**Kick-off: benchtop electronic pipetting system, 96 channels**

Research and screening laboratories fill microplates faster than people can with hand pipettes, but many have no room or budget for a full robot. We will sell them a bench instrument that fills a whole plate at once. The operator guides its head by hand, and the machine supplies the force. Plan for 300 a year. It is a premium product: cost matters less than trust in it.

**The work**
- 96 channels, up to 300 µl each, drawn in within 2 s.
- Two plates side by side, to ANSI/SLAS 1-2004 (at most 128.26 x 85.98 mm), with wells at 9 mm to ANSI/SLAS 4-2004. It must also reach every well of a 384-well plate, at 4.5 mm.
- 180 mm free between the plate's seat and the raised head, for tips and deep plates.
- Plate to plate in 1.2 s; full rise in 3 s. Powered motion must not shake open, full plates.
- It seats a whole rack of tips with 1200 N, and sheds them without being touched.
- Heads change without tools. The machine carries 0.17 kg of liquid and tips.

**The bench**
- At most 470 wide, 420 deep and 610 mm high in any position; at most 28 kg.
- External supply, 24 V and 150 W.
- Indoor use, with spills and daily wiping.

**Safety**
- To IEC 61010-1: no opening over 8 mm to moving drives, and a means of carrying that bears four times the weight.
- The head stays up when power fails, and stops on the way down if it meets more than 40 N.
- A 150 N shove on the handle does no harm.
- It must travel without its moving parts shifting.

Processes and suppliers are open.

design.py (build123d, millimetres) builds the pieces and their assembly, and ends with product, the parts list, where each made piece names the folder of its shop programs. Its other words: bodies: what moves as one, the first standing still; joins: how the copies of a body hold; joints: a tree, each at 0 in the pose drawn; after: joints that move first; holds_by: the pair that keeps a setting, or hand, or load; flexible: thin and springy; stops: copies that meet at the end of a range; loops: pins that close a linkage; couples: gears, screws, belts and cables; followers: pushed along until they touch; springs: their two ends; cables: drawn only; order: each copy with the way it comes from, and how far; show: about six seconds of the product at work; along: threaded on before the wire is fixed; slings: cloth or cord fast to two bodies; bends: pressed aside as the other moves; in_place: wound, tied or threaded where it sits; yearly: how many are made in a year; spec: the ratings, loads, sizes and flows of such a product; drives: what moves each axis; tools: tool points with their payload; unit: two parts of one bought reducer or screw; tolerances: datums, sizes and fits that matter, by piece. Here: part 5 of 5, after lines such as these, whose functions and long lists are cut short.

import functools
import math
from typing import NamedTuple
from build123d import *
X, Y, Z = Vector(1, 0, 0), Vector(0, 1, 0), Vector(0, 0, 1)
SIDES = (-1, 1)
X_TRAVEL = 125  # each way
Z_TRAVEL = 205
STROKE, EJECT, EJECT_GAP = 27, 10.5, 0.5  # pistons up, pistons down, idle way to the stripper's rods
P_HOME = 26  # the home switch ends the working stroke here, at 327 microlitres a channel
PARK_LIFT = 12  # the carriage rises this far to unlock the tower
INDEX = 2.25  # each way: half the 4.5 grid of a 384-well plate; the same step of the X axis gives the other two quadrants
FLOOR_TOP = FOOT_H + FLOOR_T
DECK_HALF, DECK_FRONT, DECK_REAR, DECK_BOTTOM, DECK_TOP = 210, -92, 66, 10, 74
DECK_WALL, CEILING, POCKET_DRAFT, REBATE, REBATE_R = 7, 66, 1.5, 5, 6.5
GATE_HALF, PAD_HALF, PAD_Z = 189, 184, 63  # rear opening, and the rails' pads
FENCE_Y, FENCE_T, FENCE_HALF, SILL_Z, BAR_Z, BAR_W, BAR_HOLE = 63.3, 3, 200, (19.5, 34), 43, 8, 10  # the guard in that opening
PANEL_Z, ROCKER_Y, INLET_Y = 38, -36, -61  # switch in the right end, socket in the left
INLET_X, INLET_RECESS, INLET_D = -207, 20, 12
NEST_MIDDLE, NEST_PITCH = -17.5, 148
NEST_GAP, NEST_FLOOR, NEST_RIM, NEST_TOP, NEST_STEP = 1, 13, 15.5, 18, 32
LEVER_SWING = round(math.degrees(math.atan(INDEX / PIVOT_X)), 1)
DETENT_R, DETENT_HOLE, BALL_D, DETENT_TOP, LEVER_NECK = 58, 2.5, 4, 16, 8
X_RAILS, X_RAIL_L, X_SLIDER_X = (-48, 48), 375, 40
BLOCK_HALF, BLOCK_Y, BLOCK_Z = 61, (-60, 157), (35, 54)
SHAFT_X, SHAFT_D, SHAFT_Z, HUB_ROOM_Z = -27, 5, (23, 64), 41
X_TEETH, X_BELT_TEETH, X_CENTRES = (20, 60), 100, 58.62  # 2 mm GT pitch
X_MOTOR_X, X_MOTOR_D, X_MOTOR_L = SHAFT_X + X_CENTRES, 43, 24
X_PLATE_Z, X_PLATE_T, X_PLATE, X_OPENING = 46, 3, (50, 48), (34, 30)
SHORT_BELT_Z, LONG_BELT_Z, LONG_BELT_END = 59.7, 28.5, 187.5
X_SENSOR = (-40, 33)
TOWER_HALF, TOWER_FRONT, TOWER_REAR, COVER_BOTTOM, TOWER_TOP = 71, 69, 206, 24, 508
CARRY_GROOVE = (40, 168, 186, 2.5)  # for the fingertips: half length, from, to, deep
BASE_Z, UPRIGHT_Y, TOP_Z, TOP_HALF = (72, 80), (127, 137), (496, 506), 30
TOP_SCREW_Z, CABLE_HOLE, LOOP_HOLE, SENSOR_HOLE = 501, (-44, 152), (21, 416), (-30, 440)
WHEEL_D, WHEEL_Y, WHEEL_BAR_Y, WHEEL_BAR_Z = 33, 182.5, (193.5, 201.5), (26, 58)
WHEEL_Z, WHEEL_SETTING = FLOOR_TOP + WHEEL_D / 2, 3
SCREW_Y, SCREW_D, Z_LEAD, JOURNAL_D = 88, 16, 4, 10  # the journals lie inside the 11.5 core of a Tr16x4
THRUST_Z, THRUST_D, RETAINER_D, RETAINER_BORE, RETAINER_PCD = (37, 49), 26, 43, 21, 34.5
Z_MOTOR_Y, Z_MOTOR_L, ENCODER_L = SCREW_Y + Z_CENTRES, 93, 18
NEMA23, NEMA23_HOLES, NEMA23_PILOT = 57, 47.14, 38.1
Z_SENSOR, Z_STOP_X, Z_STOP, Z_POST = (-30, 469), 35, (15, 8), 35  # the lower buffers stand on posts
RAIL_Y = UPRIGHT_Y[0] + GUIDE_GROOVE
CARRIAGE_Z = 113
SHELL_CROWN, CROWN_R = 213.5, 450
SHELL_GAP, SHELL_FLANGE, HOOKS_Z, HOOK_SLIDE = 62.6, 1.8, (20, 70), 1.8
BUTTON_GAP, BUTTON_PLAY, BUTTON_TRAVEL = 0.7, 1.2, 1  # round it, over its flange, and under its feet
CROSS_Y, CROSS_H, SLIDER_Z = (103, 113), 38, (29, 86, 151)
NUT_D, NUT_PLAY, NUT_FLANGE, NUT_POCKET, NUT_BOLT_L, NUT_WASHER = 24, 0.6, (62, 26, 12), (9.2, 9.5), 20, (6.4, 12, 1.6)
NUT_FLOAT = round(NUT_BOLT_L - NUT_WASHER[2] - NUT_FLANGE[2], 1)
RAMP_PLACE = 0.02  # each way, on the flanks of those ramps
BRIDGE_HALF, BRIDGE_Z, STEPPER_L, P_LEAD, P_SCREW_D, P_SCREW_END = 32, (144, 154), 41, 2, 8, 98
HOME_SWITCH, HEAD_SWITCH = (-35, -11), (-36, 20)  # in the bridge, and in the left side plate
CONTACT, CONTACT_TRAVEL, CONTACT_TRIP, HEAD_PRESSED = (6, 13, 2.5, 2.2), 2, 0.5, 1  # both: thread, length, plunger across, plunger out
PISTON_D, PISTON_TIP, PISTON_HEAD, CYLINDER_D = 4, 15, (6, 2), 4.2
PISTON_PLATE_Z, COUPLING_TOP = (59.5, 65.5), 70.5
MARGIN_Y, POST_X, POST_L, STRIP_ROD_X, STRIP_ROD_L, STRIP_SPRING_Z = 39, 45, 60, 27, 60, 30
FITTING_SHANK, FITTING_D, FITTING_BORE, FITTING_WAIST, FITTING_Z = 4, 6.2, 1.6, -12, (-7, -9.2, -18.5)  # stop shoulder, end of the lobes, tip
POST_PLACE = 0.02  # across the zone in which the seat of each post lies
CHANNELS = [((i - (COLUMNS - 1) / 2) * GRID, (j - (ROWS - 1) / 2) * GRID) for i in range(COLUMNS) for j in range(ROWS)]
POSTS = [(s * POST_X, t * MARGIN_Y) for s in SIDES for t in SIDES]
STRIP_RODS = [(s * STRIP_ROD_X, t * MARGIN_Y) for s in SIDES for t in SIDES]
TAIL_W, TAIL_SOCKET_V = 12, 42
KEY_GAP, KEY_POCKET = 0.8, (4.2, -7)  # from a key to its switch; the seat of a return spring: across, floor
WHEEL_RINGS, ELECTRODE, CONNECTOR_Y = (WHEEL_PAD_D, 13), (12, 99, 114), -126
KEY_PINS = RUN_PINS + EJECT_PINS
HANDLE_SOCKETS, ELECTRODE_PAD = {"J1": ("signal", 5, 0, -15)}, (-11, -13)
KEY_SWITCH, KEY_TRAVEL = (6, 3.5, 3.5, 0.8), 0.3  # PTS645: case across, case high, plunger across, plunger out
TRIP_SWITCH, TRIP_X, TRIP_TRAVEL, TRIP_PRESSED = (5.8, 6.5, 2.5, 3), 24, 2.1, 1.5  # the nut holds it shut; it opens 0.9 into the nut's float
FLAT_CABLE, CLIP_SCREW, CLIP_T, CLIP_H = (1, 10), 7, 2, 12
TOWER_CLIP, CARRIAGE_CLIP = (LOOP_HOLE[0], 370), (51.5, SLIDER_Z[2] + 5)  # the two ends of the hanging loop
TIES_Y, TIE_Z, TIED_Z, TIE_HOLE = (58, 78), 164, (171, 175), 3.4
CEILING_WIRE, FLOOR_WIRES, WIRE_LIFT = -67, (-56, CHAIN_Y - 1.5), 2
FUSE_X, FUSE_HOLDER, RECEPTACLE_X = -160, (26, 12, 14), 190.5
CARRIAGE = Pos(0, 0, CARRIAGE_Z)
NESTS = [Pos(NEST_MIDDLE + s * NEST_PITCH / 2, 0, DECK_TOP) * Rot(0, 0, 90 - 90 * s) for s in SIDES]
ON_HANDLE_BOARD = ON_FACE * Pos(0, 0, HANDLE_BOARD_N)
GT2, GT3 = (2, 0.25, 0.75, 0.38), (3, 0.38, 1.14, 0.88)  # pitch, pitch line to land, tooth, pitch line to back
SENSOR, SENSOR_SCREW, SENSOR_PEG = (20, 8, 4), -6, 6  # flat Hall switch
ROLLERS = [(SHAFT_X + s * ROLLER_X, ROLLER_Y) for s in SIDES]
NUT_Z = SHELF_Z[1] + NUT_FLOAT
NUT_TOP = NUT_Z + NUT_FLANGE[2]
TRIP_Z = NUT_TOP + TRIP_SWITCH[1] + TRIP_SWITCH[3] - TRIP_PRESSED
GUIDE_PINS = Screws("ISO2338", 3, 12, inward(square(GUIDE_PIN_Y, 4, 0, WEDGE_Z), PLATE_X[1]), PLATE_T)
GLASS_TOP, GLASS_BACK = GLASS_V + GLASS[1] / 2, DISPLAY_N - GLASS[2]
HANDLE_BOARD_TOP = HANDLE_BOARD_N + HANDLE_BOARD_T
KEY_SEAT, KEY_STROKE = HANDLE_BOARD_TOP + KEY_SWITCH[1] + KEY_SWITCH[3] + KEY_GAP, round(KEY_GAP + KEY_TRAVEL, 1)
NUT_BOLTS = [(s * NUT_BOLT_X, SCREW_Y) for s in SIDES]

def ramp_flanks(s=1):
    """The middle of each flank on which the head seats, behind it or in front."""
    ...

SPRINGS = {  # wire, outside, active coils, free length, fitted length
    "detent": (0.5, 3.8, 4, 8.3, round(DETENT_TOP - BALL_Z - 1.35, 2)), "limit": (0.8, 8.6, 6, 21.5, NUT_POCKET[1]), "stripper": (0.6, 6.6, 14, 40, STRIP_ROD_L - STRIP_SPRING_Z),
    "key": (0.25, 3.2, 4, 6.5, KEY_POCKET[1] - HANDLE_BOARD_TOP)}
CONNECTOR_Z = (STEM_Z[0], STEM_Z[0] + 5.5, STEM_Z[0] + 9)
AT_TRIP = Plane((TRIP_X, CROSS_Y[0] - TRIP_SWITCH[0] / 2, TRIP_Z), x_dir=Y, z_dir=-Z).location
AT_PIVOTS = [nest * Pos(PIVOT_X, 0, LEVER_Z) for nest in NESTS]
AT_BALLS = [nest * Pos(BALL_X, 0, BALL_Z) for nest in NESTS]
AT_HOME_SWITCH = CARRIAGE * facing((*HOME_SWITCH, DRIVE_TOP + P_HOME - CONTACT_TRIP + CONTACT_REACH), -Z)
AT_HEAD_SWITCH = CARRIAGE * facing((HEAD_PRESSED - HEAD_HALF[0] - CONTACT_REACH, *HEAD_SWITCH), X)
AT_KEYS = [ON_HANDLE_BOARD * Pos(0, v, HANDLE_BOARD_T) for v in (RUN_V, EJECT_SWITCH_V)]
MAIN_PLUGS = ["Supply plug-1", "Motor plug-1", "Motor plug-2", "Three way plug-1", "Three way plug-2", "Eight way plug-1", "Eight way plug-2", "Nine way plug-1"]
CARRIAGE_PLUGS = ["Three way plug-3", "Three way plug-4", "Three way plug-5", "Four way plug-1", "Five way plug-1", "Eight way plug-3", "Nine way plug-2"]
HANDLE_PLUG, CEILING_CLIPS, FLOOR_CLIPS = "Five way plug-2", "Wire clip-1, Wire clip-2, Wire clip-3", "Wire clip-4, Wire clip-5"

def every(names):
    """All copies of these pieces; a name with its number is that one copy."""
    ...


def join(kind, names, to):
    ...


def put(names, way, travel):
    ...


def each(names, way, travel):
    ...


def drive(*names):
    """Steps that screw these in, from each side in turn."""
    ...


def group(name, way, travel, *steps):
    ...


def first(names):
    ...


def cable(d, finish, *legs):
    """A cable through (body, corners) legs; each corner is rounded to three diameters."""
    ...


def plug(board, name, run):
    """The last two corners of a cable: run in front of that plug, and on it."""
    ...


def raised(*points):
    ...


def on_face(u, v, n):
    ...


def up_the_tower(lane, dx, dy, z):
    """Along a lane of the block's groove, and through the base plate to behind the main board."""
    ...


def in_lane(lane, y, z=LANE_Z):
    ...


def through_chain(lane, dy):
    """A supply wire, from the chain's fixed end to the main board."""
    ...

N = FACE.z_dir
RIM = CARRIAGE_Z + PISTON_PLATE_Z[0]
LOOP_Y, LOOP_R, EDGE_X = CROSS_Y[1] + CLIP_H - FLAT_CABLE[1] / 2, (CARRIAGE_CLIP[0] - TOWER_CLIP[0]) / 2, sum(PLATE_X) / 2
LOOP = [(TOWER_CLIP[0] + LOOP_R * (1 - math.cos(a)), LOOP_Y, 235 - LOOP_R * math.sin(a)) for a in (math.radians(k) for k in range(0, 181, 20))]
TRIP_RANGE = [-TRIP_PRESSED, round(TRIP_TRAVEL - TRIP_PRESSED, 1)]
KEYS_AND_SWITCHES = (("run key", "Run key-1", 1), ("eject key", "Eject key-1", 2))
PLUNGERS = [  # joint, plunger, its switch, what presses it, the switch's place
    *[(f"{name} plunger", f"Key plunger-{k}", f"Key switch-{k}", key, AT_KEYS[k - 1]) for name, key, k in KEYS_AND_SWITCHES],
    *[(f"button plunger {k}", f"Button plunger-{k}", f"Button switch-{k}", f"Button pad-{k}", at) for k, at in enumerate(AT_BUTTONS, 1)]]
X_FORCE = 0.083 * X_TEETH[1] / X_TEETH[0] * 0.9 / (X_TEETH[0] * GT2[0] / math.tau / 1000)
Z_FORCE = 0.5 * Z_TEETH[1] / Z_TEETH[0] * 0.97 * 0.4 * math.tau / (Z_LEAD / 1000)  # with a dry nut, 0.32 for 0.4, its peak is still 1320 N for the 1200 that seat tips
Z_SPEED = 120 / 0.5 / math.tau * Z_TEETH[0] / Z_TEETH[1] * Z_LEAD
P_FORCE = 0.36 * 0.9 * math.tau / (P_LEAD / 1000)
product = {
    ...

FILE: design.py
    "joins": [
        ["Power switch-1", "Deck-1", "snap"], ["Cable chain-1", "Chain end-1", "linked"], *[[f"Lever grip-{k}", f"Index lever-{k}", "glue"] for k in (1, 2)],
        *[[f"Magnet-{k + 1}", c, "glue"] for k, c in enumerate(("Deck-1", "Cross plate-2"))], *join("glue", "Button pad", "Load button-1"),
        *join("glue", "X buffer", "Support block-1"), *join("glue", "Upper buffer", "Top plate-1"),
        *join("press", "Shaft bearing outer, Thrust bearing outer", "Support block-1"), *join("press", "Shaft bearing inner", "Drive shaft-1"),
        ["Pulley key-1", "Lead screw-1", "press"], ["Park pin-1", "Cross plate-1", "press"], ["Top bearing outer-1", "Top plate-1", "press"],
        ["Top bearing inner-1", "Lead screw-1", "press"],  # a push fit that lets the screw's length change
        *join("press", "Bridge bush", "Bridge-1"), *join("press", "Guide rod", "Drive block-1"), *join("press", "Guide post", "Piston plate-1"),
        *join("press", "Head bush", "Cylinder block-1"), *join("glue", "Tip fitting", "Cylinder block-1"), *join("glue", "Strain gauge", "Load cell-1"),
        *join("press", "Cap insert", "Tower cap-1"), *join("press", "Panel insert", "Side panel-1"), *join("press", "Handle insert", "Handle front-1"),  # knurled and set hot
        *join("glue", CEILING_CLIPS, "Deck-1"), *join("glue", FLOOR_CLIPS, "Bottom plate-1"), *join("tie", "Cable tie", "Right side plate-1"), *join("tie", "Groove tie", "Support block-1"),
        ["Left tower cover-1", "Right tower cover-1", "weld"],  # TIG
        ["Foam pad-1", "Bracket cover-1", "rests"],  # the handle's back also squeezes it against the shell
        ["Handle face-1", "Handle front-1", "glue"], *join("glue", "Display lens, Display", "Handle face-1"), ["Grip electrode-1", "Handle back-1", "glue"], ["Handle socket-1", "Load cell-1", "glue"],
        ["Fuse holder-1", "Deck-1", "glue"], *join("press", "Switch receptacle", "Power switch-1"),
        *join("press", "Cheek dowel", "Support block-1"), *join("press", "Upright dowel", "Upright-1"),
        *[[c, to, "press"] for c, to in zip(every("Cross plate dowel"), 2 * ["Cross plate-1", "Nut bracket-1", "Cross plate-2"])],
        *[[c, f"Wedge guide-{1 if y > 0 else 2}", "press"] for c, ((_, y, _), _) in zip(every("Guide dowel"), GUIDE_PINS.seats)],
        *[[c, "Main board-1", "solder"] for c in MAIN_PLUGS], *[[c, "Carriage board-1", "solder"] for c in CARRIAGE_PLUGS + every("Button switch")],
        *join("solder", f"{HANDLE_PLUG}, Display socket, Touch wheel, Key switch", "Handle board-1"),
    ],
    "joints": [
        {"name": "X", "type": "slide", "on": "frame", "moves": "tower", "at": [0, X_RAILS[1], PAD_Z - 5], "axis": [1, 0, 0], "range": [-X_TRAVEL, X_TRAVEL], "after": {"Z": PARK_LIFT}},
        {"name": "Z", "type": "slide", "on": "tower", "moves": "carriage", "at": [0, RAIL_Y - 8, CARRIAGE_Z + SLIDER_Z[1]], "axis": [0, 0, 1], "range": [0, Z_TRAVEL]},
        {"name": "P", "type": "slide", "on": "carriage", "moves": "pistons", "at": [0, 0, RIM], "axis": [0, 0, 1], "range": [-EJECT, STROKE]},
        {"name": "stripper", "type": "slide", "on": "carriage", "moves": "stripper", "at": [0, 0, CARRIAGE_Z], "axis": [0, 0, 1], "range": [EJECT_GAP - EJECT, 0]},
        {"name": "X rotor", "type": "hinge", "on": "tower", "moves": "X rotor", "at": [X_MOTOR_X, 0, X_PLATE_Z - 5], "axis": [0, 0, 1]},
        {"name": "X shaft", "type": "hinge", "on": "tower", "moves": "X shaft", "at": [SHAFT_X, 0, BLOCK_Z[1] - 6], "axis": [0, 0, 1]},
        *[{"name": f"{name} roller", "type": "hinge", "on": "tower", "moves": f"{name} roller", "at": [x, y, LONG_BELT_Z], "axis": [0, 0, 1]} for name, (x, y) in zip(("left", "right"), ROLLERS)],
        {"name": "wheel", "type": "hinge", "on": "tower", "moves": "wheel", "at": [0, WHEEL_Y + 5, WHEEL_Z], "axis": [0, 1, 0]},
        {"name": "Z rotor", "type": "hinge", "on": "tower", "moves": "Z rotor", "at": [0, Z_MOTOR_Y, BASE_Z[1] + 10], "axis": [0, 0, 1]},
        {"name": "Z screw", "type": "hinge", "on": "tower", "moves": "Z screw", "at": [0, SCREW_Y, sum(THRUST_Z) / 2], "axis": [0, 0, 1]},
        {"name": "P rotor", "type": "hinge", "on": "carriage", "moves": "P rotor", "at": [0, 0, CARRIAGE_Z + BRIDGE_Z[1] + 10], "axis": [0, 0, 1]},
        # The carriage hangs from the nut, whose springs bear half its weight: 32 N under the head lift it, the trip switch opens, and 5.5 mm of float are left for braking
        {"name": "nut", "type": "slide", "on": "carriage", "moves": "nut", "at": [0, SCREW_Y, CARRIAGE_Z + NUT_Z], "axis": [0, 0, 1], "range": [-NUT_FLOAT, 0], "holds_by": "load"},
        {"name": "trip plunger", "type": "slide", "on": "carriage", "moves": "trip plunger", "at": list((CARRIAGE * AT_TRIP).position - 6 * Z), "axis": [0, 0, 1], "range": TRIP_RANGE},
        {"name": "home plunger", "type": "slide", "on": "carriage", "moves": "home plunger", "at": list(AT_HOME_SWITCH.position - CONTACT[1] * Z), "axis": [0, 0, 1], "range": [0, CONTACT_TRAVEL]},
        # The button is returned by the springs in its switches, and the keys by their own; they stay down only under a hand
        {"name": "load button", "type": "slide", "on": "carriage", "moves": "load button", "at": [0, 0, CARRIAGE_Z + SHELL_CROWN], "axis": [0, 0, 1], "range": [-BUTTON_TRAVEL, BUTTON_PLAY], "holds_by": "hand"},
        *[{"name": name, "type": "slide", "on": "carriage", "moves": name, "at": list(at.position + 5 * N), "axis": list(N), "range": [-KEY_STROKE, 0], "holds_by": "hand"} for name, at in zip(("run key", "eject key"), AT_KEYS)],
        *[{"name": name, "type": "slide", "on": "carriage", "moves": name, "at": list((at * Pos(0, 0, 3)).position), "axis": list(Plane(at).z_dir), "range": [-KEY_TRAVEL, 0]} for name, *_, at in PLUNGERS],
        *[joint for k, name in enumerate(("left", "right")) for joint in (
            {"name": f"{name} nest", "type": "slide", "on": "frame", "moves": f"{name} nest", "at": list(NESTS[k].position + 2 * Z), "axis": [0, 1, 0], "range": [-INDEX, INDEX]},
            {"name": f"{name} lever", "type": "hinge", "on": f"{name} nest", "moves": f"{name} lever", "at": list(AT_PIVOTS[k].position + Z), "axis": [0, 0, 1], "range": [-LEVER_SWING, LEVER_SWING],
             "holds_by": [f"Detent ball-{k + 1}", f"Index lever-{k + 1}"]},
            {"name": f"{name} detent", "type": "slide", "on": f"{name} nest", "moves": f"{name} detent", "at": list(AT_BALLS[k].position), "axis": [0, 0, 1], "range": [0, 0.5]})],
    ],
    "stops": [
        *[{"joint": "X", "at": s * X_TRAVEL, "between": [f"X buffer-{k + 1}", "Deck-1"]} for k, s in enumerate(SIDES)],
        {"joint": "Z", "at": 0, "between": ["Cross plate-1", "Lower buffer-1"]}, {"joint": "Z", "at": Z_TRAVEL, "between": ["Cross plate-2", "Upper buffer-1"]},
        {"joint": "P", "at": -EJECT, "between": ["Piston plate-1", "Seal plate-1"]},  # the pistons are parked here for a change of head
        {"joint": "P", "at": STROKE, "between": ["Drive block-1", "Bridge-1"]},  # 2.2 before they would leave their seals
        {"joint": "stripper", "at": 0, "between": ["Stripper plate-1", "Cylinder block-1"]},
        {"joint": "nut", "at": 0, "between": ["Lead nut-1", "Nut washer-1"]}, {"joint": "nut", "at": -NUT_FLOAT, "between": ["Lead nut-1", "Nut bracket-1"]},
        *[{"joint": "trip plunger", "at": at, "between": ["Trip plunger-1", "Trip switch-1"]} for at in TRIP_RANGE],
        *[{"joint": "home plunger", "at": at, "between": ["Contact plunger-1", "Contact switch-1"]} for at in (0, CONTACT_TRAVEL)],
        {"joint": "load button", "at": BUTTON_PLAY, "between": ["Load button-1", "Carriage shell-1"]}, {"joint": "load button", "at": -BUTTON_TRAVEL, "between": ["Load button-1", "Carriage board-1"]},
        *[{"joint": name, "at": at, "between": [key, stop]} for name, key, k in KEYS_AND_SWITCHES for at, stop in ((0, "Handle face-1"), (-KEY_STROKE, f"Key plunger-{k}"))],
        *[{"joint": name, "at": at, "between": [plunger, switch]} for name, plunger, switch, *_ in PLUNGERS for at in (0, -KEY_TRAVEL)],
        *[{"joint": f"{name} lever", "at": s * LEVER_SWING, "between": [f"Index lever-{k}", f"Nest-{k}"]} for k, name in ((1, "left"), (2, "right")) for s in SIDES],
    ],
    "loops": [{"type": "slot", "between": [f"{name} lever", "frame"], "at": list(nest.position + 5 * Z), "axis": [0, 0, 1], "along": [1, 0, 0]} for name, nest in zip(("left", "right"), NESTS)],
    "couples": [
        # The long belt is anchored at both ends, and the drive pulley rolls along it as on a rack
        {"follows": "X shaft", "drive": "X", "ratio": -360 / (X_TEETH[0] * GT2[0]), "between": ["Drive pulley-1", "Belt loop-1"]},
        {"follows": "X rotor", "drive": "X shaft", "between": ["X motor pulley-1", "Reduction pulley-1"], "belt": "Short belt-1"},
        *[{"follows": f"{name} roller", "drive": "X", "between": [f"Roller-{k}", f"{name.title()} belt run-1"], "friction": True} for k, name in ((1, "left"), (2, "right"))],
        {"follows": "wheel", "drive": "X", "between": ["Support wheel-1", "Bottom plate-1"], "friction": True},
        {"follows": "Z screw", "drive": "Z", "ratio": -360 / Z_LEAD, "between": ["Lead screw-1", "Lead nut-1"], "unit": True},
        {"follows": "Z rotor", "drive": "Z screw", "between": ["Z motor pulley-1", "Screw pulley-1"], "belt": "Z belt-1"},
        {"follows": "P rotor", "drive": "P", "ratio": -360 / P_LEAD, "between": ["Piston screw-1", "Piston nut-1"], "unit": True},
    ],
    "followers": [
        {"joint": "stripper", "between": ["Stripper rod-1", "Piston plate-1"], "toward": 1},
        {"joint": "trip plunger", "between": ["Trip plunger-1", "Lead nut-1"], "toward": -1},
        {"joint": "home plunger", "between": ["Contact plunger-1", "Drive block-1"], "toward": -1},
        *[{"joint": name, "between": [plunger, key], "toward": 1} for name, plunger, _, key, _ in PLUNGERS],
        *[{"joint": f"{name} detent", "between": [f"Detent ball-{k}", f"Index lever-{k}"], "toward": -1} for k, name in ((1, "left"), (2, "right"))],
    ],
    "bends": [[run, "Belt loop-1"] for run in every("Left belt run, Right belt run")] + [["Belt loop-1", "Drive pulley-1"]] + [[f"Button pad-{k}", f"Button plunger-{k}"] for k in (1, 2, 3)],
    "slings": [["Cable chain-1", "frame", "tower"]],  # a chain of hinged links that rolls along in its loop
    "springs": [
        *[{"copy": f"Limit spring-{k + 1}", "from": ["carriage", [x, y, CARRIAGE_Z + NUT_TOP]], "to": ["nut", [x, y, CARRIAGE_Z + NUT_TOP - NUT_POCKET[1]]]} for k, (x, y) in enumerate(NUT_BOLTS)],
        *[{"copy": f"Stripper spring-{k + 1}", "from": ["carriage", [x, y, CARRIAGE_Z + STRIP_SPRING_Z]], "to": ["stripper", [x, y, CARRIAGE_Z + STRIP_ROD_L]]} for k, (x, y) in enumerate(STRIP_RODS)],
        *[{"copy": f"Key spring-{k + 1}", "from": ["carriage", on_face(u, v, HANDLE_BOARD_TOP)], "to": [KEYS_AND_SWITCHES[k // 2][0], on_face(u, v, KEY_POCKET[1])]} for k, (u, v) in enumerate(KEY_PINS)],
        *[{"copy": f"Detent spring-{k + 1}", "from": [f"{name} nest", [AT_BALLS[k].position.X, 0, DECK_TOP + DETENT_TOP]], "to": [f"{name} detent", [AT_BALLS[k].position.X, 0, DECK_TOP + DETENT_TOP - SPRINGS["detent"][4]]]}
          for k, name in enumerate(("left", "right"))],
    ],
    "drives": [
        {"joint": "X", "by": ["X motor-1", "X rotor-1"], "rated": int(X_FORCE), "peak": int(2 * X_FORCE), "speed": 200, "brake": False},
        {"joint": "Z", "by": ["Z motor-1", "Z rotor-1"], "rated": int(Z_FORCE), "peak": int(3 * Z_FORCE), "speed": round(Z_SPEED), "brake": False},
        {"joint": "P", "by": ["Stepper-1", "Piston screw-1"], "rated": int(P_FORCE), "peak": int(P_FORCE), "speed": 15, "brake": False},
    ],
    "tools": [{"on": "Cylinder block-1", "at": [0, 0, CARRIAGE_Z + FITTING_Z[2]], "payload_kg": 0.17}],
    # Supply rails:
    #   24 V 6.5 A from the external supply: socket, 4 A fuse beside it, rocker switch (it cuts all drives), cable chain, main board J1, a transistor against a reversed supply
    #     the bridges step the voltage down, so seating tips, 11.6 A in the creeping Z motor, draws under 4 A of it; the carriage cable has a 2 A fuse of its own
    #   5 V 1 A from the main board's step-down module: encoders and the X and Z home switches, whose open collectors are pulled up to 3.3 V; 3.3 V from a regulator on each board: logic and load cell
    #   24 V 2 A by the carriage cable: stepper driver, and the carriage board's own 5 V for the button's lamps and the handle
    # Main board: X servo (2.3 A, 4.6 peak) J2 and its encoder and Hall sensors J4; Z servo (5.3 A, 16 peak) J3 and J5; X home J6; Z home J7; carriage cable J8
    # Carriage board: carriage cable J1; stepper (2 A) J2; trip switch J3; piston home J4; head switch J5; load cell J6, a converter for each bridge; handle J7; the tip-load button sits on it
    #   the driver's stall line goes to the controller, which then homes the pistons before it doses again
    #   the head switch opens when the head is 0.5 short of home; the spring plungers hold it 1.2 short until the knob is tight
    #   its cable, flat, 10 x 1, eight cores of high-flex grade, hangs in a loop of 15 thicknesses' radius between two clips, with slack for the whole Z travel
    #   it carries 24 V, so it alone has plugs of nine ways, one left empty, which fit no encoder's or load cell's socket; a TVS array guards its RS-485 pair at each end
    #   trip switch, tip-load button and grip sensor each have a core of their own to the check processor, which enables the bridges:
    #   it stops a descent when the trip opens, unless the button has been newly pressed, the handle is held and the head creeps, to seat tips or to park;
    #   it stops that too when either hand lets go, and allows hand-guided moves only while the handle is held
    # Handle board: handle cable J1, with a plug at the handle's foot; the display's tail J2; grip electrode J4; touch wheel, run key and eject key sit on it
    "cables": [
        cable(2, "red plastic", ("frame", [(INLET_X + 15, INLET_Y - 1, PANEL_Z + 2), (-184, -66, PANEL_Z + 4), *[(x, CEILING_WIRE, CEILING - WIRE_LIFT) for x in (-182, FUSE_X - FUSE_HOLDER[0] / 2)]])),
        cable(2, "red plastic", ("frame", [*[(x, CEILING_WIRE, CEILING - WIRE_LIFT) for x in (FUSE_X + FUSE_HOLDER[0] / 2, 194)], (196, -52, 52), (196, -52, FLOOR_TOP + WIRE_LIFT),
                                           *[(RECEPTACLE_X, ROCKER_Y - 3.5, z) for z in (FLOOR_TOP + WIRE_LIFT, PANEL_Z - 9)]])),
        cable(2, "red plastic", ("frame", [(RECEPTACLE_X, ROCKER_Y + 3.5, PANEL_Z - 9), *[(x, y, FLOOR_TOP + WIRE_LIFT) for x, y in ((RECEPTACLE_X, ROCKER_Y + 3.5), (176, ROCKER_Y + 3.5), (160, FLOOR_WIRES[0]), (-10, FLOOR_WIRES[0]))]]), *through_chain("plus", 1.5)),
        cable(2, "black plastic", ("frame", [(INLET_X + 15, INLET_Y - 1, PANEL_Z - 2), (-184, -66, PANEL_Z - 4), (-180, -70, 24), *[(x, FLOOR_WIRES[1], FLOOR_TOP + WIRE_LIFT) for x in (-150, -40)]]), *through_chain("minus", -1.5)),
        cable(2.6, "grey plastic", ("tower", [(X_MOTOR_X - X_MOTOR_D / 2, -2.4, 40), (3, -2.4, 40), in_lane("motor", -2.4, 47), in_lane("motor", 16), *up_the_tower("motor", -1.4, 0, 58), (-12, 182, 212), *plug("main", "J2", 14)])),
        cable(2.6, "black plastic", ("tower", [(X_MOTOR_X - X_MOTOR_D / 2, 0.4, 40), (5.5, 0.4, 40), in_lane("encoder", 0.4, 47), in_lane("encoder", 18), *up_the_tower("encoder", 1.4, 0, 58), (-46, 176, 260), (-32, 176, 345), *plug("main", "J4", 19.6)])),
        cable(1.6, "grey plastic", ("tower", [(X_SENSOR[0] + SENSOR[0] / 2, X_SENSOR[1], BLOCK_Z[1] + 2), in_lane("home", X_SENSOR[1], BLOCK_Z[1] + 2), in_lane("home", 45), *up_the_tower("home", 0, 4, 64), (-50, 172, 260), (-44, 172, 370), *plug("main", "J6", 15.6)])),
        cable(4.5, "black plastic", ("tower", [(NEMA23 / 2, Z_MOTOR_Y, 150), (45, Z_MOTOR_Y, 150), (45, 184, 200), *plug("main", "J3", 18)])),
        cable(3, "grey plastic", ("tower", [(18.5, Z_MOTOR_Y, 182), (36, Z_MOTOR_Y, 182), (48, 176, 260), (32, 176, 345), *plug("main", "J5", 19.6)])),
        cable(1.6, "grey plastic", ("tower", [(Z_SENSOR[0], UPRIGHT_Y[0] - 2, Z_SENSOR[1] - SENSOR[0] / 2), (SENSOR_HOLE[0], 122, 452), (SENSOR_HOLE[0], 122, SENSOR_HOLE[1]), (SENSOR_HOLE[0], 146, SENSOR_HOLE[1]), (-20, 166, 410), *plug("main", "J7", 9.6)])),
        cable(FLAT_CABLE[0], "grey plastic", ("tower", [*plug("main", "J8", 15)[::-1], *[(LOOP_HOLE[0], y, z) for y, z in ((171.4, LOOP_HOLE[1]), (LOOP_Y, LOOP_HOLE[1]), (LOOP_Y, TOWER_CLIP[1]))], *LOOP[:5]]),
              ("carriage", [*LOOP[5:], *raised((CARRIAGE_CLIP[0], LOOP_Y, 177), (54, 100, 176), *[(EDGE_X + 1.5, y, TIED_Z[1]) for y in (86, 39)]), *plug("carriage", "J1", 14)])),
        cable(3, "grey plastic", ("carriage", [*raised((0, NEMA23 / 2, 165)), *plug("carriage", "J2", 24.2)])),
        cable(1.6, "grey plastic", ("carriage", [*raised(*[(TRIP_X, AT_TRIP.position.Y, z) for z in (TRIP_Z, 154)], *[(x, y, TIED_Z[0]) for x, y in ((47, 98), (EDGE_X - 1, 86), (EDGE_X - 1, 50), (-30, 50))]), *plug("carriage", "J3", 12)])),
        cable(1.6, "grey plastic", ("carriage", [tuple(AT_HOME_SWITCH.position), *raised((*HOME_SWITCH, 164), (-44, -18, 168), (-44, -32, 172)), *plug("carriage", "J4", 12)])),
        cable(1.6, "grey plastic", ("carriage", [tuple(AT_HEAD_SWITCH.position), *raised((-73.3, *HEAD_SWITCH), (-73.3, HEAD_SWITCH[0], 40), (-61.5, -48, 70), (-61.5, -48, 164), (-18, -52, 166)), *plug("carriage", "J5", 14)])),
        cable(2, "black plastic", ("carriage", [*raised((1, -97, 39.4), (3, -88, 46.5), (3, -76, 46.5), (3, -76, 170)), *plug("carriage", "J6", 19.2)])),  # fine leads, bonded round the neck, go on to the other three gauges
        cable(2, "grey plastic", ("carriage", [*raised((0, CONNECTOR_Y + 1.6, 43), (-3, -95, 46.5), (-3, -76, 46.5), (-3, -76, 150), (30, -60, 170)), *plug("carriage", "J7", 19.2)])),
        cable(2, "grey plastic", ("carriage", [plug("handle", "J1", 0)[0], *raised((6, -130, 140), (8.5, -127, 100), (8, -127.5, 68), (0, CONNECTOR_Y, 58), (0, CONNECTOR_Y, CONNECTOR_Z[2]))])),
        cable(0.2, "#c98a2b plastic", ("carriage", [on_face(0, v, n) for v, n in ((GLASS_TOP - 0.5, GLASS_BACK), (GLASS_TOP - 0.5, GLASS_BACK - 1), (31, GLASS_BACK - 1), (31, HANDLE_BOARD_TOP + 1), (TAIL_SOCKET_V - 4.4, HANDLE_BOARD_TOP + 1))])),
        cable(1, "black plastic", ("carriage", [*[tuple((ON_HANDLE_BOARD * Pos(*ELECTRODE_PAD, -k)).position) for k in (0, 12)], *raised((-8, -129, 122), (-7, -125.3, ELECTRODE[2] - 2))])),
    ],
    "tolerances": {  # nose and heel seat together: one cutter makes both ramps in one pass
        "Wedge guide": {"features": [{"at": at, "place": RAMP_PLACE} for at in ramp_flanks()]},
        "Cylinder block": {"features": [{"at": at, "place": RAMP_PLACE} for s in SIDES for at in ramp_flanks(s)]},
        "Piston plate": {"features": [{"at": [x, y, sum(PISTON_PLATE_Z) / 2], "position": POST_PLACE} for x, y in POSTS]},  # all four posts run free in their bushes
    },
    "order": [
        first("Deck"),
        *[put(f"X rail-{k + 1}, X slider-{2 * k + 1}, X slider-{2 * k + 2}", -Z, 60) for k in (0, 1)], *drive("X rail screw"),
        put("Magnet-1", -Z, 10), put(CEILING_CLIPS, -Z, 60), put("Fuse holder", -Z, 60), put("Power socket", -X, 25), put("Power switch", X, 30), put("Switch receptacle", -X, 10),
        *group("X carriage", -Z, 70,
               first("Support block"),
               *group("drive shaft", -Z, 35, first("Drive shaft"), put("Shaft bearing outer-2, Shaft bearing inner-2", -Z, 25), put("Drive pulley", -Z, 20), *drive("Drive set screw")),
               put("Shaft bearing outer-1, Shaft bearing inner-1", Z, 20),  # a sleeve presses on both its rings, and the shaft's foot stands on the anvil
               put("Reduction pulley", Z, 12), *drive("Reduction set screw"),
               *group("X servo", -Z, 35, first("X motor, X rotor"), put("X motor plate", Z, 20), *drive("X motor screw"), put("X motor pulley", Z, 12), *drive("X motor set screw")),
               *drive("X plate screw"), {"put": ["Short belt-1"], "in_place": "wound"},  # slipped over its pulleys while the motor is loose
               *[put(f"Roller sleeve-{k}, Roller-{k}", -Z, 15) for k in (1, 2)], *drive("Roller screw"),
               put("Hall switch-1", Z, 10), *drive("X home screw"), put("X buffer-1, X buffer-3", -X, 10), put("X buffer-2, X buffer-4", X, 10),
               put("Chain bracket", -Y, 10), *drive("Bracket screw"), put("Chain end", Z, 10), *drive("Chain head screw"), {"put": every("Groove tie"), "in_place": "tied"}),
        *drive("X slider screw"),
        put("Left belt anchor, Right belt anchor", -Z, 30), *drive("Anchor screw"),
        {"put": every("Left belt run, Belt loop, Right belt run"), "in_place": "threaded"}, put("Belt clamp", -Z, 25), *drive("Clamp screw"),
        {"put": ["Cable chain-1"], "in_place": "threaded"}, put("Rear guard", X, 2 * FENCE_HALF + 10), *drive("Rear guard screw"),
        *group("lead screw", Z, 50,  # built on the bench; the retainer's screws draw its bearing home
               first("Lead screw"), put("Pulley spacer-2", -Z, 55), put("Pulley key", Y, 8), put("Screw pulley", -Z, 50), put("Pulley spacer-1", -Z, 30),
               put("Bearing retainer", -Z, 30), put("Thrust bearing outer, Thrust bearing inner", -Z, 25), put("Lock nut", -Z, 12)),
        *drive("Retainer screw"),
        # The Z belt is dropped over the screw's free top end, and the motor's pulley comes down into it. Bearing and pulley are slip fits on the journal, clamped by the lock nut:
        # to change the belt, lock nut and top plate come off, and the screw is wound 45 up, out of both
        {"put": ["Z belt-1"], "in_place": "wound"},
        put("Left cheek", -X, 10), put("Right cheek", X, 10), *drive("Cheek dowel", "Cheek screw"),
        *group("Z servo", Z, 460, first("Z motor, Z rotor"), put("Base plate", -Z, 30), *drive("Z motor screw"), put("Z motor pulley", -Z, 20), *drive("Z motor set screw")),
        *drive("Base plate screw"), put("Base grommet", Z, 12), put("Belt guard", -Z, 10), *drive("Guard screw"),
        *group("support wheel", Y, 40, first("Wheel bar"), put("Wheel hub, Support wheel", -Y, 10), *drive("Wheel screw")), *drive("Wheel bar screw"),
        put("Buffer post", Z, 10), put("Lower buffer", Z, 10),
        *group("upright", Z, 210,
               first("Upright"), put("Z rail", -Y, 15), *drive("Z rail screw"), put("Hall switch-2", -Y, 10), *drive("Z home screw"),
               put("Upright grommet", -Y, 15), put("Cable clip-1", -Y, 10), *drive("Tower clip screw")),
        *drive("Upright dowel", "Upright screw"), *each("Z slider", Z, 400),

        *group("carriage frame", Z, 400,
               first("Nut bracket"), put("Left side plate", -X, 10), put("Cross plate", X, 10), put("Right side plate", X, 10),
               *drive("Cross plate dowel", "Cross plate screw"), put("Magnet-2", Y, 10), put("Park pin", -Z, 15), put("Cable clip-2", Y, 10), *drive("Carriage clip screw"),
               put("Contact switch-2, Contact plunger-2", -X, 10), put("Spring plunger", -X, 10)),
        *drive("Z slider screw"), put("Lead nut", Z, 300), put("Trip switch, Trip plunger", -Y, 10), *drive("Trip switch screw"),
        put("Limit spring", Z, 15), put("Nut washer", Z, 10), put("Nut bolt", Z, 30),
        *group("top plate", Z, 20, first("Top plate"), put("Top bearing outer, Top bearing inner", -Z, 10), put("Upper buffer", -Z, 10)), *drive("Top plate screw"),
        put("Front strip", -Y, 170), *drive("Strip top screw", "Strip foot screw"),
        *group("bottom plate", -Z, 20, first("Bottom plate"), put(FLOOR_CLIPS, Z, 5)), put("Foot", -Z, 10), *drive("Bottom plate screw", "Front foot screw", "Rear foot screw"),
        *drive("Chain foot screw"), put("Hatch cover", -Z, 5), *drive("Hatch screw"),  # the chain's link is held through the open hatch
        put("Bench bracket", -Z, 10), *drive("Bench bracket screw"),
        put("Nest key", Z, 5), *drive("Key screw"),
        *[step for k, s in ((1, -1), (2, 1)) for step in (
            *group(f"nest {k}", -Y, 115, first(f"Nest-{k}"), put(f"Detent spring-{k}", -Z, 16), put(f"Detent ball-{k}", -Z, 10), put(f"Lever washer-{k}", -Z, 8),
                   put(f"Index lever-{k}", -Z, 8), put(f"Lever pivot-{k}", -Z, 13), put(f"Lever keeper-{k}", -Z, 8), put(f"Keeper screw-{2 * k - 1}, Keeper screw-{2 * k}", -Z, 9),
                   put(f"Lever grip-{k}", s * X, 12)),
            {"put": [f"Index pin-{k}"], "path": [[0, 0, 24], [0, -130, 0]]})],
        {"put": every("Cable tie"), "in_place": "tied"}, put("Short spacer", Y, 10),
        *group("main board", Y, 80, first("Main board"), {"put": MAIN_PLUGS, "from": list(Y), "travel": 10}), *drive("Main board screw"),
        put("Board shield", Y, 80), *drive("Shield screw"),
        *group("tower cover", Z, 500, first("Left tower cover"), put("Right tower cover", X, 10)), *drive("Cover screw"), put("Scoop panel", Z, 95),
        *group("cap", Z, 30, first("Tower cap"), put("Cap insert", -Z, 12), put("Carrying grip", -Z, 15), *drive("Cap screw")), *drive("Carrying grip screw"),
        put("Wedge guide", Z, 170), *drive("Guide dowel", "Rear guide screw", "Front guide screw"),
        *group("handle bracket", -Y, 20,
               first("Front plate"), *group("load cell", -Y, 20, first("Load cell"), *[put(f"Strain gauge-{k + 1}", way, 10) for k, way in enumerate((Z, X, -Z, -X))], put("Handle socket", Z, 10)),
               *drive("Load cell screw"), put("Bracket cover", -Y, 90), *drive("Bracket cover screw"),
               put("Carriage guard", -Z, 10), *drive("Carriage guard screw")),
        *drive("Front plate screw"),
        *group("piston drive", Z, 120,
               first("Bridge"), put("Bridge bush", Z, 12), put("Contact switch-1, Contact plunger-1", Z, 15), put("Stepper, Piston screw", Z, 65), *drive("Stepper screw"),
               *group("drive block", -Z, 70, first("Drive block"), put("Guide rod", Z, 20), put("Piston nut", Z, 10), *drive("Piston nut screw")),
               put("Long spacer", Z, 10)),
        *drive("Bridge screw"),
        *group("carriage board", Z, 20, first("Carriage board"), {"put": CARRIAGE_PLUGS, "from": list(-Z), "travel": 10}, *[put(f"Button switch-{k}, Button plunger-{k}", Z, 10) for k in (1, 2, 3)]),
        *drive("Carriage board screw"), *group("load button", Z, 10, first("Load button"), put("Button pad", -Z, 5)),
        put("Shell spacer-1, Shell spacer-2", -X, 10), put("Shell spacer-3, Shell spacer-4", X, 10), put("Carriage shell", Z, 230), *drive("Shell screw"),
        *group("side panel", -X, 25, first("Side panel"), put("Panel insert", X, 8)), *drive("Panel screw"),
        put("Handle plug", Z, 12),
        *group("handle", Z, 20,
               first("Handle back"), put("Grip electrode", -Y, 20),
               *group("handle board", N, 25, first("Handle board"), put(HANDLE_PLUG, -N, 10), *[put(f"Key switch-{k}, Key plunger-{k}", N, 10) for k in (1, 2)], put("Display socket, Touch wheel", N, 10)),
               *drive("Handle board screw"), put("Handle stem", -Y, 20), put("Key spring", N, 8), put("Run key, Eject key", N, 15),
               *group("handle front", N, 30, first("Handle front"), put("Handle insert", Y, 8), *group("face", N, 20, first("Handle face"), put("Display", -N, 10), put("Display lens", N, 5))),
               *drive("Handle screw", "Face screw")),
        *drive("Stem screw"), put("Foam pad", X, 60),
        *group("head", X, 150,
               first("Cylinder block"), put("Tip fitting", -Z, 10), put("Piston seal", Z, 5), put("Head bush", Z, 12),
               put("Seal plate", Z, 10), *drive("Seal plate screw"), put("Stripper plate", -Z, 25), put("Stripper spring", Z, 25), put("Stripper rod", Z, 70), put("Tip seal", -Z, 10),
               *group("pistons", Z, 60, first("Piston plate"), put("Guide post", Z, 65), put("Piston", Z, 55), put("Coupling plate", Z, 10), *drive("Coupling screw"),
                      put("Drive stud", Z, 10), *drive("Stud screw")),
               put("Head grip", X, 10), *drive("Head grip screw")),
        {"put": ["Head door-1"], "path": [[0, HOOK_SLIDE, 0], [20, 0, 0]]}, put("Knob", X, 35),
    ],
    "show": [
        {"move": {"Z": 150}, "seconds": 1.5},
        {"move": {"X": NEST_MIDDLE - NEST_PITCH / 2, "Z": 60}, "seconds": 1},
        {"move": {"Z": 20, "run key": -KEY_STROKE}, "seconds": 0.5},
        {"move": {"P": P_HOME, "run key": 0}, "seconds": 0.8},
        {"move": {"X": NEST_MIDDLE + NEST_PITCH / 2, "Z": 110}, "seconds": 1.2},
        {"move": {"Z": 20}, "seconds": 0.9},
        {"move": {"P": 0}, "seconds": 0.8},
        {"move": {"Z": Z_TRAVEL, "P": -EJECT}, "seconds": 1.8},
    ],
    "spec": {
        "size": [2 * DECK_HALF, None, None], "volts": 24, "watts": 150,
        "grams": 25000,  # an estimate, with a head
        "loads": [{"on": "Nest-1", "newtons": 1200, "way": [0, 0, -1], "at": [NESTS[0].position.X, 20, DECK_TOP + NEST_FLOOR]},  # seating a rack of tips
                  {"on": "Handle front-1", "newtons": 150, "way": [1, 0, 0], "at": [-16, -140, CARRIAGE_Z + 100]},  # a hand's full push
                  {"on": "Carrying grip-1", "newtons": 980, "way": [0, 0, 1], "at": [0, sum(CARRY_GROOVE[1:3]) / 2, TOWER_TOP + CARRY_GROOVE[3]]}],  # four times the weight
        "flows": [{"of": "air", "bar": 0.1, "in": [*CHANNELS[0], CARRIAGE_Z + FITTING_Z[2] + 1], "out": [*CHANNELS[0], CARRIAGE_Z + PISTON_TIP - 2], "open": {"P": 0}, "bore": 1.5}],  # each channel, from tip to cylinder
    },
}
